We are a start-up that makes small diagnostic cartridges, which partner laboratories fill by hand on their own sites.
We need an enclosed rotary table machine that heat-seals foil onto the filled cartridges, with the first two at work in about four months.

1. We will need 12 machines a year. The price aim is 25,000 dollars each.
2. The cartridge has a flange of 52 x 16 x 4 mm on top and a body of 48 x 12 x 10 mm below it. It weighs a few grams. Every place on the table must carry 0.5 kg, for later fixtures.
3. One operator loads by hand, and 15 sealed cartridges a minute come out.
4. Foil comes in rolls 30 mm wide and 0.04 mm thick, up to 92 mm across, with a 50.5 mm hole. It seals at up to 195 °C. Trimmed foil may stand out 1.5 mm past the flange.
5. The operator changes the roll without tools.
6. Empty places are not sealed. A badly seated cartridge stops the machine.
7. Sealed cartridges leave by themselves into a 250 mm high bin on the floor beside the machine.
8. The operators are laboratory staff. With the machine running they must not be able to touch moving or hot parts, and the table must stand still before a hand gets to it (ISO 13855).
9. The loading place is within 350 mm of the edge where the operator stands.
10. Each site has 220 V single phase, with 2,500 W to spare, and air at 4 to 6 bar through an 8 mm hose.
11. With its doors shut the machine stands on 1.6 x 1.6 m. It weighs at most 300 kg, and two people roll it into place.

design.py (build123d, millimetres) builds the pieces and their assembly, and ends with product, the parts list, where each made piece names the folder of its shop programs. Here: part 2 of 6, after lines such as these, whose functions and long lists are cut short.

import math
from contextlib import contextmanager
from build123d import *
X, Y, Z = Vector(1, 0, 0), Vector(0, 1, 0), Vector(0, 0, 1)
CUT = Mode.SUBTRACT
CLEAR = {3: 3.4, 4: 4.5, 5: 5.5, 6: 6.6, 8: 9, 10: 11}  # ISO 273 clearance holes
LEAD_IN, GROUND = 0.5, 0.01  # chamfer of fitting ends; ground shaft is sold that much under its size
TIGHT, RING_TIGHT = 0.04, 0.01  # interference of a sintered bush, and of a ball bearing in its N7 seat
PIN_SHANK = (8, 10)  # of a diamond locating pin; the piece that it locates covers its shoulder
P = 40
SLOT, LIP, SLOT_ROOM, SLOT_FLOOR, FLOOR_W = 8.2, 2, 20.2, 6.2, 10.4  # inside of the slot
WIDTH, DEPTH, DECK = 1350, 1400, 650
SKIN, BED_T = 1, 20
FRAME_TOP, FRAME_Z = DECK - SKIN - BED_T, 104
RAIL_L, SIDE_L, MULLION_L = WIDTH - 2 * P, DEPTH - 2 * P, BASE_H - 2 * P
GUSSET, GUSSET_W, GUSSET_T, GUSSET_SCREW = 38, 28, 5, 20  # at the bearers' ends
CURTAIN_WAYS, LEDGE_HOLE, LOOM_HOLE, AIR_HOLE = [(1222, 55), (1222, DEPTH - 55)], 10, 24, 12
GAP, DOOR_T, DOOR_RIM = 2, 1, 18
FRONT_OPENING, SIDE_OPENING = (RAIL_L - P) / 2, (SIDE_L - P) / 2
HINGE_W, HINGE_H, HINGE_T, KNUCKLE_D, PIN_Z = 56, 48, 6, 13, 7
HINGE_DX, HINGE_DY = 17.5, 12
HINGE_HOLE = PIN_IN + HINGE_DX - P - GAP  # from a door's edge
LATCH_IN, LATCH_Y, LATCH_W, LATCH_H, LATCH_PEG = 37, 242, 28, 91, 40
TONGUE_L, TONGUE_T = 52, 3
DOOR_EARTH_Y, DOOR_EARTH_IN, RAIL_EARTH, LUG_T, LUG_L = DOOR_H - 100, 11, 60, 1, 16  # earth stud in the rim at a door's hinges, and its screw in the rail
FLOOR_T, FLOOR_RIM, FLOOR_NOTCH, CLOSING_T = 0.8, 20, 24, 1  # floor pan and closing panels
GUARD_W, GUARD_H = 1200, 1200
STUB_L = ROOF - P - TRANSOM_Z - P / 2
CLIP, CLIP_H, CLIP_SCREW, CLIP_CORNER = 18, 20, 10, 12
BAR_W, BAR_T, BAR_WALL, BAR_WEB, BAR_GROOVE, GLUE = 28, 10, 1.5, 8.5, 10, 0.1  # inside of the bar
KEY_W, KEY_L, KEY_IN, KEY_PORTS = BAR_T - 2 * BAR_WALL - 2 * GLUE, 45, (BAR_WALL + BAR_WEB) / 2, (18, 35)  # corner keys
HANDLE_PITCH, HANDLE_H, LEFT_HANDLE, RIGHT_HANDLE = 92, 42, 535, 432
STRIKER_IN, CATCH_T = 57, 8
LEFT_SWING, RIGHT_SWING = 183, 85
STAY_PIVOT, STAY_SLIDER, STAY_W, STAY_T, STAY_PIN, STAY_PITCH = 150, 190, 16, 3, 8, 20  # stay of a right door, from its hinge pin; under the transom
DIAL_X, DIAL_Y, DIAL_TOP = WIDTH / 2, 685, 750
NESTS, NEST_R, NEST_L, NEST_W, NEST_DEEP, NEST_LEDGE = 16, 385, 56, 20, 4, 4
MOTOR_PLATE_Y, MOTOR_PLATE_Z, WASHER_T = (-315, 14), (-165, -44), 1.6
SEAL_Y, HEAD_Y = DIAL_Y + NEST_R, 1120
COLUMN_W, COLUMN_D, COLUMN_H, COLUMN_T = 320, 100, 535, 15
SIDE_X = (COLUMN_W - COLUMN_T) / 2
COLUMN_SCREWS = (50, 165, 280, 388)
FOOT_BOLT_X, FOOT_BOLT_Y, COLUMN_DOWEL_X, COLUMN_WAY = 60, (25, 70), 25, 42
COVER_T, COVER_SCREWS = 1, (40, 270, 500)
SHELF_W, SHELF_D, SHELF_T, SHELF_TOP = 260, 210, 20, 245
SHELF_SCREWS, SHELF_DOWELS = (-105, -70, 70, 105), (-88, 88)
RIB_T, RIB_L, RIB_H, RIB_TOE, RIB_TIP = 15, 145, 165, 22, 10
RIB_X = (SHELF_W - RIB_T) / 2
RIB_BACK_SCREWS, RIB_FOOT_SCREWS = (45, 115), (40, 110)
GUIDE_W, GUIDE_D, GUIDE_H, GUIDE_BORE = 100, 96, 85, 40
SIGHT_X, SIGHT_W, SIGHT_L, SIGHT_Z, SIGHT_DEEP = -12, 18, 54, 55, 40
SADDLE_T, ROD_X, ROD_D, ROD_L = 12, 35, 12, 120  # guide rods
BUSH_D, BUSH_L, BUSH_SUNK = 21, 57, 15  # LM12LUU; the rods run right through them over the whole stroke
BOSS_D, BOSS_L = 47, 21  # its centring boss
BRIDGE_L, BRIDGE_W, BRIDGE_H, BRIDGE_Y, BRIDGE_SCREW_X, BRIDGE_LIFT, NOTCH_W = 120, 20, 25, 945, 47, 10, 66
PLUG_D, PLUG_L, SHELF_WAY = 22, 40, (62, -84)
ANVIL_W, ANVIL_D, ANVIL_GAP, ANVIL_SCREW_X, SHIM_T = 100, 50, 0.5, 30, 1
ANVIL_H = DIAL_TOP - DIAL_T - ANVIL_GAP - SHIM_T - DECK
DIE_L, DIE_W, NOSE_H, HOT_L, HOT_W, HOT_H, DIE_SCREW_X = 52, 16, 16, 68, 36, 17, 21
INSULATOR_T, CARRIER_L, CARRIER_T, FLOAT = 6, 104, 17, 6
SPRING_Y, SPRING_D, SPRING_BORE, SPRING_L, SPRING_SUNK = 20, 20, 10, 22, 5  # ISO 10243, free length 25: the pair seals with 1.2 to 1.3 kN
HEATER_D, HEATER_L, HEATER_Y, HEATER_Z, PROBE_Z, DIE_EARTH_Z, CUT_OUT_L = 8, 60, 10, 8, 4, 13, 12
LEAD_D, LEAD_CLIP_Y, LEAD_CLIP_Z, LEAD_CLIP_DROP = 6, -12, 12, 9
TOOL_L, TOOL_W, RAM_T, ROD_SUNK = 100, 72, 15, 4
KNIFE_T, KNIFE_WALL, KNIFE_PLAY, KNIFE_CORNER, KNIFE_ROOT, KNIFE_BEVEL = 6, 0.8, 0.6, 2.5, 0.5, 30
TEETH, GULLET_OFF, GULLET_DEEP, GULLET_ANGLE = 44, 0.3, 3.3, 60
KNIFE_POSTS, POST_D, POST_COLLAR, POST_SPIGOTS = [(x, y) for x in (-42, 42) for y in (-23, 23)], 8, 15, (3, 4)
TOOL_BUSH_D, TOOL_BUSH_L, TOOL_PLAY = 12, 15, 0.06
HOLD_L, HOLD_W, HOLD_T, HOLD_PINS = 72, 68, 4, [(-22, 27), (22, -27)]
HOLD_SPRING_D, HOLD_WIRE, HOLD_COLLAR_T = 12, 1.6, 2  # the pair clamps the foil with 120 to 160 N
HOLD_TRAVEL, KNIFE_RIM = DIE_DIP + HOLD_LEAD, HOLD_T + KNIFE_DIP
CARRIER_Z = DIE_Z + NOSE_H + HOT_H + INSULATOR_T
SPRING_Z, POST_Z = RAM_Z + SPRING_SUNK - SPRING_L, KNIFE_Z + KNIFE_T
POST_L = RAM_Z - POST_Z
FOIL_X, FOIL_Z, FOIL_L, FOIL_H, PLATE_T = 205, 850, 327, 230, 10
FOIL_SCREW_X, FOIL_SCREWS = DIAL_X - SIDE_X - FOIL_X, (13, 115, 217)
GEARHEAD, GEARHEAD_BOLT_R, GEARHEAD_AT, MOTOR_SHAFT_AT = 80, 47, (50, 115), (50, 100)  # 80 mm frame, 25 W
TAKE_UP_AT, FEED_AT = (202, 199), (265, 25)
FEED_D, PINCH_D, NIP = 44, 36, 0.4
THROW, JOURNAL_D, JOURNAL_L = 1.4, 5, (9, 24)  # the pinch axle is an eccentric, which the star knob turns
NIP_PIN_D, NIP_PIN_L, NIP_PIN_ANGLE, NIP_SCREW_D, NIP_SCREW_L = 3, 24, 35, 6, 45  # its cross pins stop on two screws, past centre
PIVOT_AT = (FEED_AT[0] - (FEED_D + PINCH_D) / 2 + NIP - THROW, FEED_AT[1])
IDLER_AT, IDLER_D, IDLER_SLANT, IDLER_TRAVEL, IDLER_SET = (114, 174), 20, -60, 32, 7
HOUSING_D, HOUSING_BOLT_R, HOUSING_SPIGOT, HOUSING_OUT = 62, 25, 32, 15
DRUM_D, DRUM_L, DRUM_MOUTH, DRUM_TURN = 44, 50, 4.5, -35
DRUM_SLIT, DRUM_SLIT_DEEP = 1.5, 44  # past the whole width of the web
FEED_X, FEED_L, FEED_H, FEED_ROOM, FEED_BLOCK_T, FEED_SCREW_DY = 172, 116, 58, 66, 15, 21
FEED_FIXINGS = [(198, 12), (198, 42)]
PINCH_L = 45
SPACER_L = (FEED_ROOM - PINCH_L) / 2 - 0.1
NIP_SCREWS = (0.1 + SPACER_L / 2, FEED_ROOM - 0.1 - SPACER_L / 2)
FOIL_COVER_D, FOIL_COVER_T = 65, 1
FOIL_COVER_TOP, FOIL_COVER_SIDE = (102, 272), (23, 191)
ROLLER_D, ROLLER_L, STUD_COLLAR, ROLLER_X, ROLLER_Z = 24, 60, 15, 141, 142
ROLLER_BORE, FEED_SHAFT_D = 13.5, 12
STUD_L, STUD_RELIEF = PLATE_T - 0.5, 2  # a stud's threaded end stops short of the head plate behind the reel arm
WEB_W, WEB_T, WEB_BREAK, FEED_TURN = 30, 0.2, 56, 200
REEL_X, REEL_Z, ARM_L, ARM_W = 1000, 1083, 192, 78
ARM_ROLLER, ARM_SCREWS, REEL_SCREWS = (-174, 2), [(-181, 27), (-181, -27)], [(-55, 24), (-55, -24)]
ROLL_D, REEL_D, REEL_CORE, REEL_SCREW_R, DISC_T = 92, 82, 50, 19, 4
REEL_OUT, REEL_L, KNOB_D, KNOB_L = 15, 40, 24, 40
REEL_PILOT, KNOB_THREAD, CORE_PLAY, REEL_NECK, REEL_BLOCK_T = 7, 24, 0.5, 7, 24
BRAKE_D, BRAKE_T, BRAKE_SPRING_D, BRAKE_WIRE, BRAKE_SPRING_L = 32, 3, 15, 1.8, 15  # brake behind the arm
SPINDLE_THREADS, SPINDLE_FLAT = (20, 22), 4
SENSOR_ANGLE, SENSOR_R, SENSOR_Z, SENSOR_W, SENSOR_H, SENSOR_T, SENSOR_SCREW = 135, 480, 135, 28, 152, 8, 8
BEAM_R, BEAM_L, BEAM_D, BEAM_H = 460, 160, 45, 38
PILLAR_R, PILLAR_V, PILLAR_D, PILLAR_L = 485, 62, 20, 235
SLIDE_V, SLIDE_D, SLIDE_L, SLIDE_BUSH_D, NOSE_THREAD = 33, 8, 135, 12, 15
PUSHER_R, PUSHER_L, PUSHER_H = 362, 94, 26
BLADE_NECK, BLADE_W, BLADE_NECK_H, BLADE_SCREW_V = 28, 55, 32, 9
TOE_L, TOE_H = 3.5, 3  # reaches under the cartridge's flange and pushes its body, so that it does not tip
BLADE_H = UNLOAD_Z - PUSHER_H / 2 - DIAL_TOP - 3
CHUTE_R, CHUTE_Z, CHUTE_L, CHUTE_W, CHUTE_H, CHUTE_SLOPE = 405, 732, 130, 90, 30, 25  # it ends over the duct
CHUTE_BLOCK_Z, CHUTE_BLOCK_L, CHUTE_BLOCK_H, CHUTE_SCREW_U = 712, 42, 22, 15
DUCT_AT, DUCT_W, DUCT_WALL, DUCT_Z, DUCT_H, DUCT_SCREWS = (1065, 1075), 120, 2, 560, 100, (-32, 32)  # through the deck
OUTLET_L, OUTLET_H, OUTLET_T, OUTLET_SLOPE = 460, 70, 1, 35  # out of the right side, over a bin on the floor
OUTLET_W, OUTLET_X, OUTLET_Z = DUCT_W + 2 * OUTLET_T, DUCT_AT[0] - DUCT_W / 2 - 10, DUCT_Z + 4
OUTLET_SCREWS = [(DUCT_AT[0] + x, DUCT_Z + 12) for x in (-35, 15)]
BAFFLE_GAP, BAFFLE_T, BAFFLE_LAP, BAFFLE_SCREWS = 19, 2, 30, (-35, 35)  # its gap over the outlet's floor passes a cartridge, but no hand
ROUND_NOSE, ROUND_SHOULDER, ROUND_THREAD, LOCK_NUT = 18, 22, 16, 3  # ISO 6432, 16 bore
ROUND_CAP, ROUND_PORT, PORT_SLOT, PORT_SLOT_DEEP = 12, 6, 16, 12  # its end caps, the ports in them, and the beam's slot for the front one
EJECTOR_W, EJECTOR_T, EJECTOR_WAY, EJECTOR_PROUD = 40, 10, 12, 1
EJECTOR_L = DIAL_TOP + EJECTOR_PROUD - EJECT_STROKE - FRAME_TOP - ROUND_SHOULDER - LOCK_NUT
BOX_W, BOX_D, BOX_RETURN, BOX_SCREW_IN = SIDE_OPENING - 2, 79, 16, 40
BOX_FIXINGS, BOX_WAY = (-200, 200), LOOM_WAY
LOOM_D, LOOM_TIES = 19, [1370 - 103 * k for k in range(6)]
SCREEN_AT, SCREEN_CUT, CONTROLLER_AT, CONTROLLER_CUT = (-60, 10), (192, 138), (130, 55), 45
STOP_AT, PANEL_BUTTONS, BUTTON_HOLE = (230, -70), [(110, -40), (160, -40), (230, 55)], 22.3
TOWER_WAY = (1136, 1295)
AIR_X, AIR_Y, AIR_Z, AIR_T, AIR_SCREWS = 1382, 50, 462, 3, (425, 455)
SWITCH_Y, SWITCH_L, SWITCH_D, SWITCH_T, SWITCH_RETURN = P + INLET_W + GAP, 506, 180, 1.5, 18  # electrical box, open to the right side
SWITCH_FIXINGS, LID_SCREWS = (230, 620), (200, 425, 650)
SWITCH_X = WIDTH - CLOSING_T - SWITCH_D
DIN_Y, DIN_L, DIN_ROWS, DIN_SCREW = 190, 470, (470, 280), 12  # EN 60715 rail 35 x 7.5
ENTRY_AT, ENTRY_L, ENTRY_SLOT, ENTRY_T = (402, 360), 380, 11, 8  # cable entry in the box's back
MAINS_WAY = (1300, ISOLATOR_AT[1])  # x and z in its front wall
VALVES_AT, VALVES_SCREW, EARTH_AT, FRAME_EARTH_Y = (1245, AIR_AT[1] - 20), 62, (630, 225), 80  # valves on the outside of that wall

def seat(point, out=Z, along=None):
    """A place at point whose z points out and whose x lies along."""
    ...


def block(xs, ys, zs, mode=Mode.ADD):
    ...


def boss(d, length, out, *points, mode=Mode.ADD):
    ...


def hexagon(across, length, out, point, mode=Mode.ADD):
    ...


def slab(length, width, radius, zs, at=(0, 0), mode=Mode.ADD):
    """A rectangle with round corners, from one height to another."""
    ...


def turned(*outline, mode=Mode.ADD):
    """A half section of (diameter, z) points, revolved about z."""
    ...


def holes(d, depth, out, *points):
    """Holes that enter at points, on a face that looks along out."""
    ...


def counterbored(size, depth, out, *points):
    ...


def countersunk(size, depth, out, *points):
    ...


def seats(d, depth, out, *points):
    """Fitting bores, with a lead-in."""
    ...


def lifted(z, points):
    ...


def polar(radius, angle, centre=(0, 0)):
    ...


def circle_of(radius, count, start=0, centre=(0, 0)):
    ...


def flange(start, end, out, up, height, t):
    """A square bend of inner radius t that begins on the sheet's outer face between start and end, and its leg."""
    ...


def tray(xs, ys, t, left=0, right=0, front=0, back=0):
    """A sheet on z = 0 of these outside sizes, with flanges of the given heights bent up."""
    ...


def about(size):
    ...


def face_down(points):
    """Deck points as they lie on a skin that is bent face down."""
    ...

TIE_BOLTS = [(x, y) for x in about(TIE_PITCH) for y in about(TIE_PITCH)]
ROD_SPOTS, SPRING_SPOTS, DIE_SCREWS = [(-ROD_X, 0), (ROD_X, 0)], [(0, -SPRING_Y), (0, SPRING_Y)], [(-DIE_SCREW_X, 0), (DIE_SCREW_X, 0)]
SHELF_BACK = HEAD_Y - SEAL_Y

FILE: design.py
def make_column_side():
    depth, t = COLUMN_D - COLUMN_T, COLUMN_T
    with BuildPart() as part:
        block((0, depth), (0, COLUMN_H), (0, t))
        fillet(part.edges().filter_by(Axis.Z).sort_by_distance((depth, COLUMN_H, 0))[0], 3)
        holes(6, 15, -X, *[(0, y, t / 2) for y in COLUMN_SCREWS])
        holes(8, 22, -Y, *[(x, 0, t / 2) for x in FOOT_BOLT_Y])
        holes(4, 10, X, *[(depth, y, t / 2) for y in COVER_SCREWS])
    return part.part


def make_column_cover():
    with BuildPart() as part:
        tray(about(COLUMN_W), (1, COLUMN_H + COVER_T), COVER_T, back=COLUMN_D + COVER_T - 1)
        holes(CLEAR[4], COVER_T, -Z, *[(s * SIDE_X, y) for s in (-1, 1) for y in COVER_SCREWS])
        holes(CLEAR[4], COVER_T, Y, (0, COLUMN_H + COVER_T, COLUMN_D + COVER_T - COLUMN_T / 2))
    return part.part


def make_head_shelf():
    """About the axis of the press."""
    t = SHELF_T
    with BuildPart() as part:
        block(about(SHELF_W), (SHELF_BACK - SHELF_D, SHELF_BACK), (0, t))
        holes(GUIDE_BORE, t, -Z, (0, 0))
        holes(ROD_D + 2, t, -Z, *ROD_SPOTS)
        holes(12, t, -Z, SHELF_WAY)
        seats(BUSH_D, BUSH_SUNK, Z, *lifted(t, ROD_SPOTS))
        counterbored(10, t, -Z, *TIE_BOLTS)
        counterbored(6, t, -Z, *[(s * RIB_X, SHELF_BACK - y) for s in (-1, 1) for y in RIB_FOOT_SCREWS])
        holes(6, t, -Z, *[(s * BRIDGE_SCREW_X, BRIDGE_Y - SEAL_Y) for s in (-1, 1)])
        holes(8, 22, Y, *[(x, SHELF_BACK, t / 2) for x in SHELF_SCREWS])
        holes(6, 12, Y, (SHELF_DOWELS[0], SHELF_BACK, t / 2))
        holes(*PIN_SHANK, Y, (SHELF_DOWELS[1], SHELF_BACK, t / 2))
    return part.part


def make_shelf_rib():
    with BuildPart() as part:
        with BuildSketch():
            Polygon((0, 0), (RIB_L, 0), (RIB_L, RIB_TOE), (RIB_TIP, RIB_H), (0, RIB_H), align=None)
        extrude(amount=RIB_T)
        holes(6, 18, -X, *[(0, y, RIB_T / 2) for y in RIB_BACK_SCREWS])
        holes(6, 14, -Y, *[(x, 0, RIB_T / 2) for x in RIB_FOOT_SCREWS])
    return part.part


def make_guide_block():
    with BuildPart() as part:
        block(about(GUIDE_W), about(GUIDE_D), (0, GUIDE_H))
        holes(GUIDE_BORE, GUIDE_H, -Z, (0, 0))
        holes(BOSS_D + 1, BOSS_L - SADDLE_T + 1, Z, (0, 0, GUIDE_H))
        holes(ROD_D + 2, GUIDE_H, -Z, *ROD_SPOTS)
        seats(BUSH_D + 0.03, BUSH_L - BUSH_SUNK + 0.1, -Z, *ROD_SPOTS)
        holes(CLEAR[10], GUIDE_H, -Z, *TIE_BOLTS)
        with BuildSketch(Plane.XZ.offset(GUIDE_D / 2)):
            with Locations((SIGHT_X, SIGHT_Z)):
                SlotOverall(SIGHT_L, SIGHT_W, rotation=90)
        extrude(amount=-SIGHT_DEEP, mode=CUT)
    return part.part


def make_cylinder_saddle():
    with BuildPart() as part:
        slab(GUIDE_W, GUIDE_D, 5, (0, SADDLE_T))
        seats(BOSS_D, SADDLE_T, Z, (0, 0, SADDLE_T))
        holes(ROD_D + 2, SADDLE_T, -Z, *ROD_SPOTS)
        holes(CLEAR[10], SADDLE_T, -Z, *TIE_BOLTS)
    return part.part


def make_ram_plate():
    with BuildPart() as part:
        slab(TOOL_L, TOOL_W, 4, (0, RAM_T))
        holes(16, RAM_T, -Z, (0, 0))
        counterbored(5, RAM_T, Z, *lifted(RAM_T, KNIFE_POSTS))
        holes(POST_D, POST_SPIGOTS[1], -Z, *KNIFE_POSTS)
        countersunk(6, RAM_T, -Z, *ROD_SPOTS)
        holes(ROD_D, ROD_SUNK, Z, *lifted(RAM_T, ROD_SPOTS))
        holes(SPRING_D + 0.5, SPRING_SUNK, -Z, *SPRING_SPOTS)
        seats(TOOL_BUSH_D, RAM_T, -Z, *HOLD_PINS)
    return part.part


def make_die_carrier():
    """It slides on the four knife posts, and takes the die springs."""
    t = CARRIER_T
    with BuildPart() as part:
        slab(CARRIER_L, TOOL_W, 4, (0, t))
        holes(HOLD_SPRING_D + 2, t, -Z, *HOLD_PINS)
        holes(SPRING_D + 0.5, CARRIER_Z + t - SPRING_Z, Z, *lifted(t, SPRING_SPOTS))
        seats(TOOL_BUSH_D, t, Z, *lifted(t, KNIFE_POSTS))
        countersunk(6, t, Z, *lifted(t, DIE_SCREWS))
        holes(4, 9, X, (CARRIER_L / 2, LEAD_CLIP_Y, LEAD_CLIP_Z))
    return part.part


def guide_rod(d, length, thread):
    """Ground shaft with one end tapped."""
    d, c = d - GROUND, LEAD_IN
    turned((0, 0), (d - 2 * c, 0), (d, c), (d, length - c), (d - 2 * c, length), (0, length))
    holes(thread, 2.75 * thread, -Z, (0, 0))


def make_guide_rod():
    with BuildPart() as part:
        guide_rod(ROD_D, ROD_L, 6)
    return part.part


def make_hot_die():
    top = NOSE_H + HOT_H
    with BuildPart() as part:
        slab(DIE_L, DIE_W, 2, (0, NOSE_H))
        slab(HOT_L, HOT_W, 2, (NOSE_H, top))
        holes(6, 13.5, Z, *lifted(top, DIE_SCREWS))
        holes(HEATER_D, HOT_L, X, *[(HOT_L / 2, s * HEATER_Y, NOSE_H + HEATER_Z) for s in (-1, 1)])
        holes(4, HOT_H - HEATER_Z, Z, *[(0, s * HEATER_Y, top) for s in (-1, 1)])
        holes(4, 7, X, *[(HOT_L / 2, 0, NOSE_H + z) for z in (PROBE_Z, DIE_EARTH_Z)])
        holes(4, 7, -X, (-HOT_L / 2, 0, NOSE_H + HOT_H / 2))
    return part.part


KNIFE_WINDOW = (DIE_L + 2 * KNIFE_PLAY, DIE_W + 2 * KNIFE_PLAY, KNIFE_CORNER)
KNIFE_OUTSIDE = (KNIFE_WINDOW[0] + 2 * KNIFE_WALL, KNIFE_WINDOW[1] + 2 * KNIFE_WALL, KNIFE_CORNER + KNIFE_WALL)
BEVEL_H = KNIFE_WALL / math.tan(math.radians(KNIFE_BEVEL))


def gullets():
    """Evenly round the knife's rim, just outside it."""
    with BuildSketch() as rim:
        RectangleRounded(*KNIFE_OUTSIDE)
        offset(amount=GULLET_OFF)
    return [rim.wire().position_at((k + 0.5) / TEETH) for k in range(TEETH)]


def make_foil_knife():
    """Edge upward: a rim round the die, bevelled outside and scalloped into points, which pierce the foil and slit it from each to the next."""
    top, spots = KNIFE_T + KNIFE_RIM, gullets()
    with BuildPart() as part:
        slab(TOOL_L, TOOL_W, 4, (0, KNIFE_T))
        slab(*KNIFE_OUTSIDE, (KNIFE_T, top - BEVEL_H))
        fillet(part.faces().filter_by(Plane.XY).sort_by(Axis.Z)[1].inner_wires()[0].edges(), KNIFE_ROOT)
        extrude(part.faces().sort_by(Axis.Z)[-1], BEVEL_H + 0.5, taper=KNIFE_BEVEL)
        slab(*KNIFE_WINDOW, (0, top + 1), mode=CUT)
        for every_other in (spots[::2], spots[1::2]):
            with Locations(*[seat(p + Z * (top + 0.2), -Z) for p in every_other]):
                Cone((GULLET_DEEP + 0.2) * math.tan(math.radians(GULLET_ANGLE / 2)), 0, GULLET_DEEP + 0.2, align=(Align.CENTER, Align.CENTER, Align.MIN), mode=CUT)
        holes(CLEAR[5], KNIFE_T, -Z, *KNIFE_POSTS)
        holes(POST_D, POST_SPIGOTS[0], -Z, *KNIFE_POSTS)
        holes(POST_D + 0.1, KNIFE_T, -Z, *face_down(HOLD_PINS))
    return part.part


def make_hold_down():
    """It clamps the foil on the dial all round the nest, strips it off the knife, and stops the tool when the knife's plate meets it."""
    with BuildPart() as part:
        slab(HOLD_L, HOLD_W, 4, (0, HOLD_T))
        chamfer(part.edges().group_by(Axis.Z)[0], 1)
        slab(NEST_L, NEST_W, 3.5, (0, HOLD_T), mode=CUT)
        countersunk(4, HOLD_T, -Z, *HOLD_PINS)
    return part.part


def make_hold_down_pin():
    """Its collar takes the spring, and rests on the knife's plate."""
    d, c, collar = POST_D - TOOL_PLAY, LEAD_IN, HOLD_TRAVEL + KNIFE_T
    top = collar + POST_L + 9
    with BuildPart() as part:
        turned((0, 0), (d - 2 * c, 0), (d, c), (d, collar), (HOLD_SPRING_D, collar), (HOLD_SPRING_D, collar + HOLD_COLLAR_T), (d, collar + HOLD_COLLAR_T), (d, top - c), (d - 2 * c, top), (0, top))
        holes(4, 8, -Z, (0, 0))
    return part.part


def spacer(outside, bore, length):
    turned((bore, 0), (outside, 0), (outside, length), (bore, length))


def make_knife_post():
    """Its ends are spigots in the knife and the ram; the die carrier slides on it, and rests on its shoulder."""
    d, c, shoulder = POST_D - TOOL_PLAY, LEAD_IN, CARRIER_Z - POST_Z
    low, top = 0.2 - POST_SPIGOTS[0], POST_L + POST_SPIGOTS[1]
    with BuildPart() as part:
        turned((0, low), (d - 2 * c, low), (d, low + c), (d, 0), (POST_COLLAR, 0), (POST_COLLAR, shoulder), (d, shoulder), (d, top - c), (d - 2 * c, top), (0, top))
        holes(5, 12, -Z, (0, 0, low))
        holes(5, 13, Z, (0, 0, top))
    return part.part


def make_anvil():
    with BuildPart() as part:
        block(about(ANVIL_W), about(ANVIL_D), (0, ANVIL_H))
        chamfer(part.edges().group_by(Axis.Z)[-1], 1)
        holes(8, 22, -Z, (-ANVIL_SCREW_X, 0), (ANVIL_SCREW_X, 0))
    return part.part


def make_anvil_shim():
    """Chosen at assembly, to set the gap under the dial."""
    with BuildPart() as part:
        slab(ANVIL_W, ANVIL_D, 2, (0, SHIM_T))
        holes(CLEAR[8], SHIM_T, -Z, (-ANVIL_SCREW_X, 0), (ANVIL_SCREW_X, 0))
    return part.part


def make_plug_bridge():
    """Clamps the heater plug to the shelf."""
    with BuildPart() as part:
        block(about(BRIDGE_L), (0, BRIDGE_H), (0, BRIDGE_W))
        slab(NOTCH_W, 2 * (PLUG_D - BRIDGE_LIFT + 0.5), 4, (0, BRIDGE_W), mode=CUT)
        holes(5, BRIDGE_H, Y, (0, BRIDGE_H, BRIDGE_W / 2))
        holes(CLEAR[6], BRIDGE_H, -Y, *[(s * BRIDGE_SCREW_X, 0, BRIDGE_W / 2) for s in (-1, 1)])
    return part.part


def make_bridge_foot():
    with BuildPart() as part:
        spacer(BRIDGE_W, CLEAR[6], BRIDGE_LIFT)
    return part.part


# Foil path

B688, B6900 = (8, 16, 5), (10, 22, 6)  # bore, outside and width of the sealed ball bearings
SEAT_688, SEAT_6900, SHOULDER_6900 = B688[1] - RING_TIGHT, B6900[1] - RING_TIGHT, 18
GEARHEAD_BOLTS = circle_of(GEARHEAD_BOLT_R, 4, 45, GEARHEAD_AT)
HOUSING_BOLTS = circle_of(HOUSING_BOLT_R, 4)
FEED_SCREWS = [(FEED_X + FEED_BLOCK_T / 2, FEED_AT[1] + s * FEED_SCREW_DY) for s in (-1, 1)]
NIP_STOP = Vector(PIVOT_AT[0] - FEED_X - NIP_SCREW_L + 0.1 * NIP_SCREW_D, NIP_SCREW_D / 2)  # from the pivot to the rim of a stop screw's tip
NIP_PIN_TURN = math.degrees(math.atan2(NIP_STOP.Y, NIP_STOP.X) + math.asin((NIP_PIN_D / 2 - THROW * math.sin(math.radians(NIP_PIN_ANGLE))) / NIP_STOP.length))
NIP_SWING = 180 - 2 * NIP_PIN_TURN  # the nip opens 2 mm
PINCH_AT = polar(THROW, NIP_PIN_TURN - NIP_PIN_ANGLE, PIVOT_AT)
JOURNAL_AT = polar(THROW, 180 - NIP_PIN_ANGLE)


def make_foil_plate():
    t = PLATE_T
    with BuildPart() as part:
        slab(FOIL_L, FOIL_H, 2, (0, t), (FOIL_L / 2, FOIL_H / 2))
        counterbored(6, t, Z, *[(FOIL_SCREW_X, y, t) for y in FOIL_SCREWS])
        holes(12, t, -Z, (FOIL_SCREW_X, DECK + COLUMN_SCREWS[3] - FOIL_Z))
        holes(15, t, -Z, FEED_AT)
        holes(35, t, -Z, MOTOR_SHAFT_AT)
        holes(5, t, -Z, *GEARHEAD_BOLTS)
        seats(HOUSING_SPIGOT, t, Z, (*TAKE_UP_AT, t))
        holes(4, t, -Z, *circle_of(HOUSING_BOLT_R, 4, 0, TAKE_UP_AT))
        holes(CLEAR[6], t, -Z, *FEED_FIXINGS, (298, 49))
        with BuildSketch():
            with Locations(polar(IDLER_TRAVEL / 2 - IDLER_SET, IDLER_SLANT, IDLER_AT)):
                SlotCenterToCenter(IDLER_TRAVEL, CLEAR[6], rotation=IDLER_SLANT)
        extrude(amount=t, mode=CUT)
        holes(3, 8, Y, *[(x, FOIL_H, t / 2) for x in FOIL_COVER_TOP])
        holes(3, 8, -X, *[(0, y, t / 2) for y in FOIL_COVER_SIDE])
    return part.part


def make_belt_cover():
    t, depth = FOIL_COVER_T, FOIL_COVER_D + PLATE_T
    with BuildPart() as part:
        tray((-t, DIAL_X - COLUMN_W / 2 - FOIL_X - 1), (-t, FOIL_H + t), t, left=depth, front=FOIL_COVER_D - 0.5, back=depth)
        holes(CLEAR[3], t, Y, *[(x, FOIL_H + t, depth - PLATE_T / 2) for x in FOIL_COVER_TOP])
        holes(CLEAR[3], t, -X, *[(-t, y, depth - PLATE_T / 2) for y in FOIL_COVER_SIDE])
    return part.part


def feed_plate():
    slab(FEED_L, FEED_H, 2, (0, PLATE_T), (FEED_X + FEED_L / 2, FEED_AT[1]))
    holes(JOURNAL_D, PLATE_T, -Z, PIVOT_AT)


def make_feed_back_plate():
    with BuildPart() as part:
        feed_plate()
        holes(SHOULDER_6900, PLATE_T, -Z, FEED_AT)
        seats(SEAT_6900, B6900[2], Z, (*FEED_AT, PLATE_T))
        holes(5, PLATE_T, -Z, *FEED_SCREWS)
        holes(6, PLATE_T, -Z, *FEED_FIXINGS)
    return part.part


def make_feed_front_plate():
    with BuildPart() as part:
        feed_plate()
        holes(SHOULDER_6900, B6900[2] + 1, -Z, FEED_AT)
        seats(SEAT_6900, B6900[2] + 0.1, -Z, FEED_AT)
        counterbored(5, PLATE_T, Z, *lifted(PLATE_T, FEED_SCREWS))
        holes(CLEAR[4], PLATE_T, -Z, *circle_of(16, 2, 90, FEED_AT))
    return part.part


def make_feed_block():
    with BuildPart() as part:
        block(about(FEED_BLOCK_T), about(FEED_H), (0, FEED_ROOM))
        holes(CLEAR[5], FEED_ROOM, -Z, (0, -FEED_SCREW_DY), (0, FEED_SCREW_DY))
        holes(NIP_SCREW_D, FEED_BLOCK_T, -X, *[(-FEED_BLOCK_T / 2, 0, z) for z in NIP_SCREWS])
    return part.part


PULLEY_END = -PLATE_T - 23  # of the shafts behind the foil plate, from its front face
PULLEY_FLAT = (PULLEY_END, -PLATE_T - 1, B6900[0] / 2 - 0.5)  # for a set screw: from, to, and its height over the axis
FEED_FLATS = [PULLEY_FLAT, (PLATE_T + 2, PLATE_T + 14, FEED_SHAFT_D / 2 - 0.5)]


def flat_on_shaft(low, high, height):
    block(about(FEED_SHAFT_D), (height, height + 1), (low, high), CUT)


def make_feed_shaft():
    """z from the front face of the foil plate, toward the front."""
    d, c, back, front = B6900[0], LEAD_IN, PLATE_T, PLATE_T + FEED_ROOM
    with BuildPart() as part:
        turned((0, PULLEY_END), (d - 2 * c, PULLEY_END), (d, PULLEY_END + c), (d, back), (FEED_SHAFT_D, back), (FEED_SHAFT_D, front), (d, front), (d, front + 6 - c), (d - 2 * c, front + 6), (0, front + 6))
        for flat in FEED_FLATS:
            flat_on_shaft(*flat)
    return part.part


def make_pinch_axle():
    """x along its cross pins."""
    with BuildPart() as part:
        boss(B688[0] - GROUND, FEED_ROOM - 0.2, Z, (0, 0, 0.1))
        boss(JOURNAL_D - 0.06, FEED_ROOM + sum(JOURNAL_L), Z, (*JOURNAL_AT, -JOURNAL_L[0]))
        holes(NIP_PIN_D, B688[0], X, *[(B688[0] / 2, 0, z) for z in NIP_SCREWS])
    return part.part


def make_pinch_spacer():
    with BuildPart() as part:
        spacer(10.5, 8.1, SPACER_L)
        holes(NIP_PIN_D + 0.2, 10.5, X, (10.5 / 2, 0, SPACER_L / 2))
    return part.part


def roller(d, length):
    """A tube with a seat for a 688 bearing in each end."""
    seat_d, deep = SEAT_688, B688[2]
    c = LEAD_IN
    end = [(ROLLER_BORE, deep), (seat_d, deep), (seat_d, c), (seat_d + 2 * c, 0), (d - 2 * c, 0), (d, c)]
    turned(*end, *[(dia, length - z) for dia, z in reversed(end)])


def make_pinch_roller():
    with BuildPart() as part:
        roller(PINCH_D, PINCH_L)
    return part.part

def make_guide_roller():
    with BuildPart() as part:
        roller(ROLLER_D, ROLLER_L)
    return part.part


def make_roller_stud():
    d, c, top = B688[0], LEAD_IN, STUD_COLLAR + ROLLER_L + 0.1
    with BuildPart() as part:
        turned((0, -STUD_L), (6.5, -STUD_L), (8, 0.75 - STUD_L), (8, -STUD_RELIEF), (6.4, -STUD_RELIEF), (6.4, 0), (20, 0), (20, STUD_COLLAR - 2), (10.5, STUD_COLLAR - 2), (10.5, STUD_COLLAR), (d, STUD_COLLAR), (d, top - c), (d - 2 * c, top), (0, top))
        holes(5, 12, Z, (0, 0, top))
        holes(4.5, 20, Y, (0, 10, (STUD_COLLAR - 2) / 2))  # for a tommy bar
    return part.part


def make_take_up_housing():
    seat_d, deep = SEAT_6900, B6900[2]
    c, back, front = LEAD_IN, -PLATE_T, HOUSING_OUT
    with BuildPart() as part:
        turned((SHOULDER_6900, back + deep), (seat_d, back + deep), (seat_d, back + c), (seat_d + 2 * c, back), (HOUSING_SPIGOT - 0.03 - 2 * c, back), (HOUSING_SPIGOT - 0.03, back + c), (HOUSING_SPIGOT - 0.03, 0), (HOUSING_D, 0), (HOUSING_D, 5),
               (40, 5), (40, front - c), (40 - 2 * c, front), (seat_d + 2 * c, front), (seat_d, front - c), (seat_d, front - deep), (SHOULDER_6900, front - deep))
        holes(CLEAR[4], 5, -Z, *HOUSING_BOLTS)
    return part.part


def make_take_up_spindle():
    d, c, root = B6900[0], LEAD_IN, HOUSING_OUT + 2
    with BuildPart() as part:
        turned((0, PULLEY_END), (d - 2 * c, PULLEY_END), (d, PULLEY_END + c), (d, HOUSING_OUT), (13, HOUSING_OUT), (13, root), (DRUM_D, root), (DRUM_D, root + DRUM_L - 1), (DRUM_D - 2, root + DRUM_L), (0, root + DRUM_L))
        for width, deep in ((DRUM_SLIT, DRUM_SLIT_DEEP), (DRUM_MOUTH, DRUM_MOUTH)):
            block(about(DRUM_D + 2), about(width), (root + DRUM_L - deep, root + DRUM_L), CUT)
        flat_on_shaft(*PULLEY_FLAT)
    return part.part


def make_reel_arm():
    with BuildPart() as part:
        with BuildSketch():
            Rectangle(ARM_L, ARM_W, align=(Align.MAX, Align.CENTER))
            Circle(ARM_W / 2)
        extrude(amount=PLATE_T)
        counterbored(6, PLATE_T, Z, *lifted(PLATE_T, ARM_SCREWS))
        counterbored(4, PLATE_T, Z, *lifted(PLATE_T, REEL_SCREWS))
        holes(8, PLATE_T, -Z, ARM_ROLLER)
        holes(16, PLATE_T, -Z, (0, 0))
    return part.part


def make_reel_block():
    """Behind the arm: it holds the spindle's bearings, and the brake washer drags on its back."""
    t = REEL_BLOCK_T
    with BuildPart() as part:
        slab(85, 64, 5, (0, t), (-22.5, 0))
        holes(4, 10, Z, *lifted(t, REEL_SCREWS))
        holes(SHOULDER_6900, t, -Z, (0, 0))
        seats(SEAT_6900, B6900[2], Z, (0, 0, t))
        seats(SEAT_6900, B6900[2] + 0.5, -Z, (0, 0))
    return part.part


REEL_FRONT, BRAKE_Z = REEL_OUT + REEL_L, -PLATE_T - REEL_BLOCK_T
BRAKE_NUT_Z = BRAKE_Z - BRAKE_T - BRAKE_SPRING_L
SPINDLE_ENDS = (BRAKE_NUT_Z - 14, REEL_FRONT + 13)
SPINDLE_FLATS = [(SPINDLE_ENDS[0], BRAKE_Z + 0.4, SPINDLE_FLAT), (REEL_OUT + 0.5, REEL_OUT + 11, B6900[0] / 2 - 0.5)]


def make_reel_spindle():
    """z from the arm's face. One flat keys the brake washer, and one takes the hub's set screw."""
    d, (back, top) = B6900[0], SPINDLE_ENDS
    with BuildPart() as part:
        turned((0, back), (d - 2, back), (d, back + 1), (d, -PLATE_T), (13, -PLATE_T), (13, REEL_OUT), (d, REEL_OUT), (d, top - 1), (d - 2, top), (0, top))
        for flat in SPINDLE_FLATS:
            flat_on_shaft(*flat)
    return part.part


def make_reel_hub():
    c, bore, cheek, front = LEAD_IN, B6900[0] + 0.03, REEL_L - WEB_W, REEL_L - REEL_PILOT - 1
    with BuildPart() as part:
        turned((bore, 0), (36, 0), (36, REEL_NECK), (REEL_D, REEL_NECK), (REEL_D, cheek), (REEL_CORE, cheek), (REEL_CORE, front - c), (REEL_CORE - 2 * c, front), (bore, front))
        holes(4, 14, Y, (0, 18, REEL_NECK / 2))
    return part.part


def make_reel_disc():
    with BuildPart() as part:
        boss(REEL_D, DISC_T, Z, (0, 0))
        holes(KNOB_D + 0.4, DISC_T, -Z, (0, 0))
        holes(CLEAR[4], DISC_T, -Z, *circle_of(REEL_SCREW_R, 2, 60))
    return part.part


def make_reel_knob():
    """It carries the disc, which clamps the roll to the hub; both come off by hand as one."""
    c, back = LEAD_IN, -REEL_PILOT
    with BuildPart() as part:
        turned((0, back), (REEL_CORE - 2 * c, back), (REEL_CORE, back + c), (REEL_CORE, 0), (KNOB_D, 0), (KNOB_D, KNOB_L - 1), (KNOB_D - 2, KNOB_L), (0, KNOB_L))
        holes(10, KNOB_THREAD, -Z, (0, 0, back))
        holes(4, REEL_PILOT, Z, *circle_of(REEL_SCREW_R, 2, 60))
    return part.part


def make_brake_washer():
    """Keyed on the spindle's flat, so that its drag of 0.2 N m does not reach the nut."""
    with BuildPart() as part:
        spacer(BRAKE_D, 10.2, BRAKE_T)
        block(about(10), (SPINDLE_FLAT + 0.1, 6), (0, BRAKE_T))
    return part.part


def make_brake_spring():
    with BuildPart() as part:
        spacer(BRAKE_SPRING_D, BRAKE_SPRING_D - 2 * BRAKE_WIRE, BRAKE_SPRING_L)
    return part.part


# Sensor, unloader, ejector

def make_sensor_bracket():
    """Its sensor looks across the dial, for a cartridge that stands on end."""
    with BuildPart() as part:
        block(about(SENSOR_W), (0, SENSOR_H), (0, SENSOR_T))
        with BuildSketch():
            with Locations((0, SENSOR_Z - 28)):
                SlotCenterToCenter(60, 12.4, rotation=90)
        extrude(amount=SENSOR_T, mode=CUT)
        holes(4, 12, -Y, *[(s * SENSOR_SCREW, 0, SENSOR_T / 2) for s in (-1, 1)])
    return part.part


def make_unloader_pillar():
    with BuildPart() as part:
        guide_rod(PILLAR_D, PILLAR_L, 8)
    return part.part


BEAM_SET_SCREWS = [(s * PILLAR_V, y) for s in (-1, 1) for y in (-11, 11)]
SLIDE_SPOTS = [(-SLIDE_V, 0), (SLIDE_V, 0)]


def port_slot():
    """In the beam's top, open to the rear: the cylinder's front flow control and reed switch stand in it."""
    with BuildSketch(Plane.XZ.offset(-BEAM_H / 2)) as sketch:
        SlotOverall(2 * (BEAM_D - NOSE_THREAD - 0.5), PORT_SLOT, rotation=90)
    return sketch.sketch


def make_unloader_beam():
    """z toward the dial, from the beam's rear face. The cylinder is screwed in bare, on threadlocker, to where its ports stand up."""
    with BuildPart() as part:
        block(about(BEAM_L), about(BEAM_H), (0, BEAM_D))
        holes(PILLAR_D + 0.03, BEAM_H, Y, *[(s * PILLAR_V, BEAM_H / 2, BEAM_D - PILLAR_R + BEAM_R) for s in (-1, 1)])
        holes(6, PILLAR_R - BEAM_R, Z, *lifted(BEAM_D, BEAM_SET_SCREWS))
        seats(SLIDE_BUSH_D, BEAM_D, Z, *lifted(BEAM_D, SLIDE_SPOTS))
        holes(16, BEAM_D, -Z, (0, 0))
        holes(22, BEAM_D - NOSE_THREAD, -Z, (0, 0))
        extrude(port_slot(), PORT_SLOT_DEEP, -Y, mode=CUT)
        slab(24, 24, 3.5, (BEAM_D - 3, BEAM_D), mode=CUT)
    return part.part


def make_slide_rod():
    with BuildPart() as part:
        guide_rod(SLIDE_D, SLIDE_L, 4)
    return part.part


def make_pusher_plate():
    with BuildPart() as part:
        slab(PUSHER_L, PUSHER_H, 2, (0, PLATE_T))
        holes(6, PLATE_T, -Z, (0, 0))
        counterbored(4, PLATE_T, Z, *lifted(PLATE_T, SLIDE_SPOTS))
        holes(CLEAR[4], PUSHER_H, Y, *[(s * BLADE_SCREW_V, PUSHER_H / 2, PLATE_T / 2) for s in (-1, 1)])
    return part.part


def make_pusher_blade():
    side = [(BLADE_W / 2, -BLADE_H), (BLADE_W / 2, -BLADE_NECK_H), (BLADE_NECK / 2, -BLADE_NECK_H), (BLADE_NECK / 2, 0)]
    with BuildPart() as part:
        with BuildSketch() as outline:
            Polygon(*side, *[(-x, y) for x, y in reversed(side)], align=None)
            fillet(outline.vertices().group_by(Axis.Y)[1], 5.5)
        extrude(amount=PLATE_T)
        block(about(BLADE_W), (-BLADE_H, TOE_H - BLADE_H), (-TOE_L, 0))
        holes(4, 12, Y, *[(s * BLADE_SCREW_V, 0, PLATE_T / 2) for s in (-1, 1)])
    return part.part


def make_chute():
    """x down the slope from its upper edge."""
    slope = math.radians(CHUTE_SLOPE)
    with BuildPart() as part:
        tray((0, CHUTE_L), about(CHUTE_W), SKIN, front=CHUTE_H, back=CHUTE_H)
        for u in (PILLAR_R - CHUTE_R - CHUTE_SCREW_U, PILLAR_R - CHUTE_R + CHUTE_SCREW_U):
            up = CHUTE_BLOCK_Z - CHUTE_Z
            holes(CLEAR[4], CHUTE_W, Y, (u * math.cos(slope) - up * math.sin(slope), CHUTE_W / 2, u * math.sin(slope) + up * math.cos(slope)))
    return part.part


CHUTE_BLOCK_HALF = PILLAR_V - CHUTE_W / 2


def make_chute_block():
    half = CHUTE_BLOCK_HALF
    with BuildPart() as part:
        block(about(CHUTE_BLOCK_L), (-half, half), about(CHUTE_BLOCK_H))
        seats(PILLAR_D + 0.03, CHUTE_BLOCK_H, Z, (0, 0, CHUTE_BLOCK_H / 2))
        holes(CLEAR[4], 2 * half, Y, (-CHUTE_SCREW_U, half, 0), (CHUTE_SCREW_U, half, 0))
        holes(6, half, Y, (0, half, 0))
    return part.part


def make_drop_duct():
    """Square tube. The key reaches its screws through the holes in the far wall."""
    with BuildPart() as part:
        slab(DUCT_W, DUCT_W, DUCT_WALL + 1, (0, DUCT_H))
        slab(DUCT_W - 2 * DUCT_WALL, DUCT_W - 2 * DUCT_WALL, 1, (0, DUCT_H), mode=CUT)
        holes(CLEAR[5], DUCT_W, Y, *[(x, DUCT_W / 2, FRAME_TOP + BED_T / 2 - DUCT_Z) for x in DUCT_SCREWS])
        holes(CLEAR[4], DUCT_W, Y, *[(x - DUCT_AT[0], DUCT_W / 2, z - DUCT_Z) for x, z in OUTLET_SCREWS])
        holes(CLEAR[4], DUCT_WALL, X, *[(DUCT_W / 2, y, BAFFLE_LAP / 2) for y in BAFFLE_SCREWS])
    return part.part


def make_outlet_chute():
    """x down the slope from its upper edge."""
    with BuildPart() as part:
        tray((0, OUTLET_L), about(OUTLET_W), OUTLET_T, front=OUTLET_H, back=OUTLET_H)
        for x, z in OUTLET_SCREWS:
            spot = Vector(x - OUTLET_X, z - OUTLET_Z).rotate(Axis.Z, OUTLET_SLOPE)
            holes(CLEAR[4], OUTLET_W, Y, (spot.X, OUTLET_W / 2, spot.Y))
    return part.part


def make_outlet_baffle():
    """It hangs from the duct's outer wall into the outlet chute. x along the machine's y, y up from the duct's lower edge."""
    slope = math.radians(OUTLET_SLOPE)
    down = (DUCT_AT[0] + DUCT_W / 2 - OUTLET_X) * math.tan(slope) + DUCT_Z - OUTLET_Z - (OUTLET_T + BAFFLE_GAP) / math.cos(slope)
    with BuildPart() as part:
        block(about(DUCT_W - 2), (-down, BAFFLE_LAP), (0, BAFFLE_T))
        holes(CLEAR[4], BAFFLE_T, -Z, *[(y, BAFFLE_LAP / 2) for y in BAFFLE_SCREWS])
    return part.part


def make_ejector_paddle():
    """It rises through a nest's window, and lifts the cartridge level."""
    with BuildPart() as part:
        slab(EJECTOR_W, EJECTOR_L, 2, (0, EJECTOR_T), (0, EJECTOR_L / 2))
        holes(6, ROUND_THREAD, -Y, (0, 0, EJECTOR_T / 2))
    return part.part


# Control box, electrical box, air bracket

BOX_COVER_SCREWS = [(x, y) for x in about(BOX_W - 2 * BOX_SCREW_IN) for y in about(STUB_L - BOX_RETURN - 4)]
BOX_Y = DEPTH - P - SIDE_OPENING / 2


def make_control_box():
    """Face down; x runs toward the front of the machine."""
    t, half = SKIN, STUB_L / 2
    with BuildPart() as part:
        tray(about(BOX_W), about(STUB_L), t, BOX_D, BOX_D, BOX_D - 2 * t, BOX_D - 2 * t)
        for s in (-1, 1):
            flange((-BOX_W / 2 + 2 * t, s * half, BOX_D - 2 * t), (BOX_W / 2 - 2 * t, s * half, BOX_D - 2 * t), Z, -s * Y, BOX_RETURN, t)
            holes(CLEAR[6], t, s * Y, *[(x, s * half, P / 2) for x in BOX_FIXINGS])
        holes(5.4, t, Z, *lifted(BOX_D, BOX_COVER_SCREWS))
        holes(LOOM_HOLE, t, -Y, (BOX_Y - BOX_WAY[1], -half, GUARD_W - BOX_WAY[0]))
        holes(LEDGE_HOLE, t, Y, (BOX_Y - TOWER_WAY[1], half, GUARD_W - TOWER_WAY[0]))
        slab(*SCREEN_CUT, 1, (0, t), (-SCREEN_AT[0], SCREEN_AT[1]), CUT)
        slab(CONTROLLER_CUT, CONTROLLER_CUT, 0.5, (0, t), (-CONTROLLER_AT[0], CONTROLLER_AT[1]), CUT)
        holes(BUTTON_HOLE, t, -Z, *[(-x, y) for x, y in [STOP_AT, *PANEL_BUTTONS]])
    return part.part


def make_control_box_cover():
    with BuildPart() as part:
        slab(BOX_W, STUB_L - 1, 2, (0, SKIN))
        holes(CLEAR[4], SKIN, -Z, *BOX_COVER_SCREWS)
    return part.part


DIN_BOLTS = [(y, z) for z in DIN_ROWS for y in (DIN_Y + DIN_SCREW, DIN_Y + DIN_L - DIN_SCREW)]
VALVE_BOLTS = [(VALVES_AT[0] + s * VALVES_SCREW, VALVES_AT[1]) for s in (-1, 1)]
ENTRY_BOLTS = [(ENTRY_AT[0] + y, ENTRY_AT[1]) for y in about(ENTRY_L + 20)]
SWITCH_ZS = (FRAME_Z + P, FRAME_TOP - P)
LID_BOLTS = [(y, z) for y in LID_SCREWS for z in (SWITCH_ZS[0] + SWITCH_RETURN - 7, SWITCH_ZS[1] - SWITCH_RETURN + 7)]


def make_electrical_box():
    """Back down; x and y are the machine's y and z. It stands between the rails of the base."""
    t, ys, lip = SWITCH_T, (SWITCH_Y, SWITCH_Y + SWITCH_L), SWITCH_D - 2 * SWITCH_T
    with BuildPart() as part:
        tray(ys, SWITCH_ZS, t, SWITCH_D, SWITCH_D, lip, lip)
        for z, out in zip(SWITCH_ZS, (-Y, Y)):
            flange((ys[0] + 2 * t, z, lip), (ys[1] - 2 * t, z, lip), Z, -out, SWITCH_RETURN, t)
            holes(CLEAR[6], t, out, *[(y, z, WIDTH - P / 2 - SWITCH_X) for y in SWITCH_FIXINGS])
        holes(5.4, t, Z, *lifted(SWITCH_D, LID_BOLTS))
        holes(CLEAR[5], t, -Z, *DIN_BOLTS, *ENTRY_BOLTS, EARTH_AT)
        slab(ENTRY_L + 2, ENTRY_SLOT + 6, 3, (0, t), ENTRY_AT, CUT)
        for d, spots in ((CLEAR[5], VALVE_BOLTS), (20.4, [MAINS_WAY])):
            holes(d, t, -X, *[(ys[0], z, x - SWITCH_X) for x, z in spots])
    return part.part


def make_service_panel():
    """The lid of the electrical box."""
    with BuildPart() as part:
        slab(SWITCH_L, MULLION_L - 1, 2, (0, CLOSING_T), (SWITCH_Y + SWITCH_L / 2, sum(SWITCH_ZS) / 2))
        holes(CLEAR[4], CLOSING_T, -Z, *LID_BOLTS)
    return part.part


def make_din_rail():
    side = [(17.5, 7.5), (12.5, 7.5), (12.5, 1)], [(13.5, 0), (13.5, 6.5), (17.5, 6.5)]
    with BuildPart() as part:
        with BuildSketch(Plane.YZ):
            Polygon(*side[1], *side[0], *[(-y, z) for y, z in reversed(side[1] + side[0])], align=None)
        extrude(amount=DIN_L)
        holes(CLEAR[5], 1, -Z, (DIN_SCREW, 0), (DIN_L - DIN_SCREW, 0))
    return part.part


AIR_NECK_Z = AIR_Z + 22


def make_air_bracket():
    """x along the machine's y, y up from the regulator's shoulder."""
    with BuildPart() as part:
        tray((5, AIR_Y + 25), (AIR_SCREWS[0] - AIR_NECK_Z - 12, AIR_T), AIR_T, back=AIR_X - WIDTH + 23)
        holes(CLEAR[5], AIR_T, -Z, *[(P / 2, z - AIR_NECK_Z) for z in AIR_SCREWS])
        holes(30.5, AIR_T, Y, (AIR_Y, AIR_T, AIR_X - WIDTH))
    return part.part


# Standard parts

def shank(d, length):
    return [(0, -length), (d - 0.24 * min(d, 5), -length), (d, -length + 0.12 * min(d, 5))]


def make_cap_screw(d, length):
    head, key = {4: (7, 3), 5: (8.5, 4), 6: (10, 5), 8: (13, 6), 10: (16, 8)}[d]
    with BuildPart() as part:
        turned(*shank(d, length), (d, 0), (head, 0), (head, 0.9 * d), (head - 0.2 * d, d), (0, d))
        hexagon(key, 0.55 * d, -Z, (0, 0, d), CUT)
    return part.part


def make_hexagon_screw(d, length):
    with BuildPart() as part:
        turned(*shank(d, length), (d, 0), (0, 0))
        hexagon(*{6: (10, 4)}[d], Z, (0, 0, 0))
    return part.part


def make_button_screw(d, length):
    head, key, high = *{3: (5.7, 2), 4: (7.6, 2.5), 5: (9.5, 3), 6: (10.5, 4), 8: (14, 5)}[d], 0.55 * d
    with BuildPart() as part:
        with BuildSketch(Plane.XZ):
            with BuildLine():
                side = Polyline((0.2 * head, high), (0, high), *[(dia / 2, z) for dia, z in shank(d, length)], (d / 2, 0), (head / 2, 0), (head / 2, 0.15 * high))
                RadiusArc(side @ 0, side @ 1, 0.6 * head)
            make_face()
        revolve(axis=Axis.Z)
        hexagon(key, 0.6 * high, -Z, (0, 0, high), CUT)
    return part.part


def make_countersunk_screw(d, length):
    with BuildPart() as part:
        turned(*shank(d, length), (d, -0.62 * d), (2.24 * d, 0), (0, 0))
        hexagon({4: 2.5, 5: 3, 6: 4}[d], 0.4 * d, -Z, (0, 0, 0), CUT)
    return part.part


def make_set_screw(d, length):
    with BuildPart() as part:
        turned(*shank(d, length), (d, 0), (0, 0))
        hexagon(d / 2, 0.5 * d, -Z, (0, 0, 0), CUT)
    return part.part


def make_nut(d, across, high):
    with BuildPart() as part:
        hexagon(across, high, Z, (0, 0, 0))
        corner = across / math.cos(math.radians(30)) + 0.01
        turned((d, 0), (across - 0.1, 0), (corner, 0.06 * across), (corner, high - 0.06 * across), (across - 0.1, high), (d, high), mode=Mode.INTERSECT)
    return part.part


def make_clinch_nut():
    with BuildPart() as part:
        turned((4, -0.9), (5.4, -0.9), (5.4, 0), (7.9, 0), (7.9, 2), (4, 2))
    return part.part


def make_lock_nut():
    with BuildPart() as part:
        add(make_nut(10, 16, 8.4))
        turned((10, 8.4), (15, 8.4), (12.8, 11.4), (10, 11.4))
    return part.part


def make_dowel(d, length):
    with BuildPart() as part:
        turned((0, 0), (0.8 * d, 0), (d, 0.1 * d), (d, length - 0.1 * d), (0.8 * d, length), (0, length))
    return part.part


def make_diamond_pin():
    """Its p6 shank below z = 0; its head bears along x only."""
    d, length = PIN_SHANK[0] + 0.02, PIN_SHANK[1]
    with BuildPart() as part:
        turned((0, 0), (5.98, 0), (5.98, 7), (4.6, 9), (0, 9))
        with BuildSketch():
            Polygon((4.5, 0), (0, 2.6), (-4.5, 0), (0, -2.6), align=None)
        extrude(amount=9, mode=Mode.INTERSECT)
        turned((0, -length), (d - 2 * LEAD_IN, -length), (d, LEAD_IN - length), (d, 0), (0, 0))
    return part.part


def make_insulator():
    with BuildPart() as part:
        slab(HOT_L, HOT_W, 2, (0, INSULATOR_T))
        holes(CLEAR[6], INSULATOR_T, -Z, *DIE_SCREWS)
    return part.part


def make_coil_spring(outside, bore, length):
    with BuildPart() as part:
        spacer(outside, bore, length)
    return part.part


def make_washer():
    with BuildPart() as part:
        spacer(16, 8.4, WASHER_T)
    return part.part


def make_lead_clip():
    """A lined P-clip: its screw on z, and the lead along x."""
    with BuildPart() as part:
        block(about(9), (-LEAD_CLIP_DROP, 4.5), (0, 1.2))
        boss(LEAD_D + 3, 9, X, (-4.5, -LEAD_CLIP_DROP, LEAD_D / 2 + 1.55))
        holes(LEAD_D, 9, -X, (-4.5, -LEAD_CLIP_DROP, LEAD_D / 2 + 1.55))
        holes(CLEAR[4], 1.2, -Z, (0, 0))
    return part.part


def make_cable_tie():
    with BuildPart() as part:
        spacer(LOOM_D + 2.4, LOOM_D + 0.2, 4)
        block((-LOOM_D / 2 - 5, -LOOM_D / 2 - 0.5), about(5), (-1, 5))
    return part.part


def make_clinch_stud():
    with BuildPart() as part:
        turned((0, 0), (5, 0), (5, 7.4), (3.8, 8), (0, 8))
    return part.part


def make_ring_lug():
    """Its barrel lies along x."""
    with BuildPart() as part:
        boss(12, LUG_T, Z, (0, 0))
        block((0, LUG_L), about(3), (0, LUG_T))
        boss(4, 8, -X, (LUG_L, 0, 2.1))
        holes(5.3, LUG_T, -Z, (0, 0))
    return part.part


def make_key():
    with BuildPart() as part:
        with BuildSketch():
            SlotOverall(25, 6)
        extrude(amount=6)
    return part.part


def make_inner_ring(bearing):
    bore, outside, width = bearing
    with BuildPart() as part:
        land = bore + 0.32 * (outside - bore)
        turned((bore + 0.6, 0), (land, 0), (land, width), (bore + 0.6, width), (bore, width - 0.3), (bore, 0.3))
    return part.part


def make_outer_ring(bearing):
    """With its balls and seals."""
    bore, outside, width = bearing
    seal, land = bore + 0.32 * (outside - bore) + 0.2, bore + 0.68 * (outside - bore)
    with BuildPart() as part:
        turned((seal, 0.3), (land, 0.3), (land, 0), (outside - 0.6, 0), (outside, 0.3), (outside, width - 0.3), (outside - 0.6, width), (land, width), (land, width - 0.3), (seal, width - 0.3))
    return part.part


def make_bush(outside, bore, length):
    with BuildPart() as part:
        turned((bore, 0), (outside - 1, 0), (outside, 0.5), (outside, length - 0.5), (outside - 1, length), (bore, length))
    return part.part


# Fittings of the profile system: the origin is on the profile's face, x runs along the slot

def hammer_head(deep):
    slab(SLOT - 0.4, 17, 1, (-deep, -LIP))


def make_slot_nut(d):
    with BuildPart() as part:
        hammer_head(6.5)
        boss(SLOT - 0.4, LIP - 0.4, Z, (0, 0, -LIP))
        holes(d, 7, Z, (0, 0, 0))
    return part.part


def make_panel_clip():
    with BuildPart() as part:
        slab(CLIP, CLIP, 3, (0, CLIP_H))
        boss(SLOT - 0.4, LIP, -Z, (0, 0))
        hammer_head(5)
        holes(5, 14, Y, (0, CLIP / 2, CLIP_SCREW))
    return part.part


def make_post_cap():
    with BuildPart() as part:
        slab(P + 1, P + 1, 2, (0, 4))
        boss(8.05, 10, -Z, (0, 0))
    return part.part


def make_gusset():
    """Its legs along x and y."""
    with BuildPart() as part:
        with BuildSketch():
            Polygon((0, 0), (GUSSET, 0), (GUSSET, GUSSET_T), (GUSSET_T, GUSSET), (0, GUSSET), align=None)
        extrude(amount=GUSSET_W / 2, both=True)
        block((GUSSET_T, GUSSET), (GUSSET_T, GUSSET), about(GUSSET_W - 6), CUT)
        holes(CLEAR[6], GUSSET_T, -Y, (GUSSET_SCREW, 0, 0))
        holes(CLEAR[6], GUSSET_T, -X, (0, GUSSET_SCREW, 0))
    return part.part


def make_corner_key():
    """Its legs along x and y."""
    with BuildPart() as part:
        block((-KEY_W / 2, KEY_L), about(KEY_W), about(KEY_W))
        block(about(KEY_W), (0, KEY_L), about(KEY_W))
    return part.part


STAY_DROP, STAY_BACK = 6, P / 2 - BAR_T  # the arm's top under the transom, and its pivot behind the door


def make_stay_bracket():
    """On the door's inner face, about its screws; y is up."""
    top = HINGE_HOLE + GAP - STAY_DROP - STAY_T
    with BuildPart() as part:
        block(about(STAY_PITCH + 14), (-6, top - 0.1), (0, STAY_BACK + STAY_W / 2))
        boss(6, STAY_T + 0.2, Y, (0, top - 0.1, STAY_BACK))
        boss(10, 2, Y, (0, top + STAY_T + 0.1, STAY_BACK))
        holes(5, 9, -Z, *[(x, 0) for x in about(STAY_PITCH)])
    return part.part


def stay_length():
    """From its pivot to the slider, with the door wide open."""
    back = P / 2 + PIN_Z
    return (Vector(STAY_PIVOT, -back).rotate(Axis.Z, RIGHT_SWING) - Vector(STAY_SLIDER, -back)).length


def make_stay_arm():
    """x from its pivot. The end of its slot stops the door."""
    near, far = STAY_SLIDER - STAY_PIVOT - 3, stay_length() - 0.1
    with BuildPart() as part:
        with BuildSketch():
            with Locations((far / 2 + 2, 0)):
                SlotCenterToCenter(far + 4, STAY_W)
            with Locations(((near + far) / 2, 0)):
                SlotCenterToCenter(far - near, STAY_PIN + 0.2, mode=CUT)
            Circle(3.05, mode=CUT)
        extrude(amount=STAY_T)
    return part.part


def make_stay_slider():
    """z down from the transom."""
    neck = (STAY_DROP - 0.2, STAY_DROP + STAY_T + 0.2)
    with BuildPart() as part:
        turned((5.2, 0), (14, 0), (14, neck[0]), (STAY_PIN, neck[0]), (STAY_PIN, neck[1]), (14, neck[1]), (14, 12), (5.2, 12))
    return part.part


def hinge_leaf(side, knuckles):
    reach = KNUCKLE_D / 2 + 0.5
    slab(HINGE_W / 2 - reach, HINGE_H, 2, (0, HINGE_T), (side * (HINGE_W / 2 + reach) / 2, 0))
    for y0, y1 in knuckles:
        block(sorted((0, side * (reach + 2))), (y0, y1), (0.6, HINGE_T))
        boss(KNUCKLE_D, y1 - y0, Y, (0, y0, PIN_Z))
    countersunk(5, HINGE_T, Z, *[(side * HINGE_DX, y, HINGE_T) for y in (-HINGE_DY, HINGE_DY)])


def make_hinge_frame_leaf():
    with BuildPart() as part:
        hinge_leaf(-1, [(-HINGE_H / 2, -HINGE_DY), (HINGE_DY, HINGE_H / 2)])
        boss(5, HINGE_H + 2, Y, (0, -HINGE_H / 2 - 1, PIN_Z))
    return part.part


def make_hinge_door_leaf():
    with BuildPart() as part:
        hinge_leaf(1, [(0.1 - HINGE_DY, HINGE_DY - 0.1)])
        holes(5.1, HINGE_H, Y, (0, HINGE_H / 2, PIN_Z))
    return part.part


def make_latch_body():
    with BuildPart() as part:
        with BuildSketch():
            with Locations((0, -17)):
                SlotOverall(LATCH_H, LATCH_W, rotation=90)
        extrude(amount=3)
        chamfer(part.edges().group_by(Axis.Z)[-1], 1.5)
        boss(22, 16, -Z, (0, 0))
        boss(16, 12, -Z, (0, -LATCH_PEG))
        holes(10.1, 19, Z, (0, 0, 3))
    return part.part


def make_latch_handle():
    with BuildPart() as part:
        with BuildSketch(Plane.XY.offset(3.1)):
            with Locations((0, -24)):
                SlotOverall(68, 18, rotation=90)
        extrude(amount=3)
        holes(14, 1, Z, (0, -38, 6.1))
        turned((0, 4), (10, 4), (10, -16.1), (15, -16.1), (15, -18), (10, -18), (10, -P), (0, -P))
        block(about(7), about(7), (0.1 - P - TONGUE_T, -P))
        holes(4, 10, -Z, (0, 0, -P - TONGUE_T))
    return part.part


def make_latch_tongue():
    with BuildPart() as part:
        slab(TONGUE_L + 9, 18, 6, (0, TONGUE_T), ((TONGUE_L - 9) / 2, 0))
        block(about(7.1), about(7.1), (0, TONGUE_T), CUT)
    return part.part


def make_door_handle():
    outside, inside = HANDLE_PITCH / 2 + 10, HANDLE_PITCH / 2 - 8
    side = [(outside, 0), (outside - 2, HANDLE_H - 14), (outside - 16, HANDLE_H)], [(inside - 6, HANDLE_H - 11), (inside, HANDLE_H - 18), (inside, 0)]
    with BuildPart() as part:
        with BuildSketch(Plane.XZ):
            Polygon(*side[0], *[(-x, z) for x, z in reversed(side[1] + side[0])], *side[1], align=None)
        extrude(amount=9, both=True)
        holes(5, 10, -Z, *[(x, 0) for x in about(HANDLE_PITCH)])
    return part.part


CATCH_REACH, DOOR_SWITCH_T = P / 2 + GAP + HINGE_HOLE, 14


def door_catch():
    """y toward the opening."""
    slab(18, CATCH_REACH + 16, 3, (0, CATCH_T), (0, CATCH_REACH / 2))
    countersunk(5, CATCH_T, Z, (0, 0, CATCH_T))
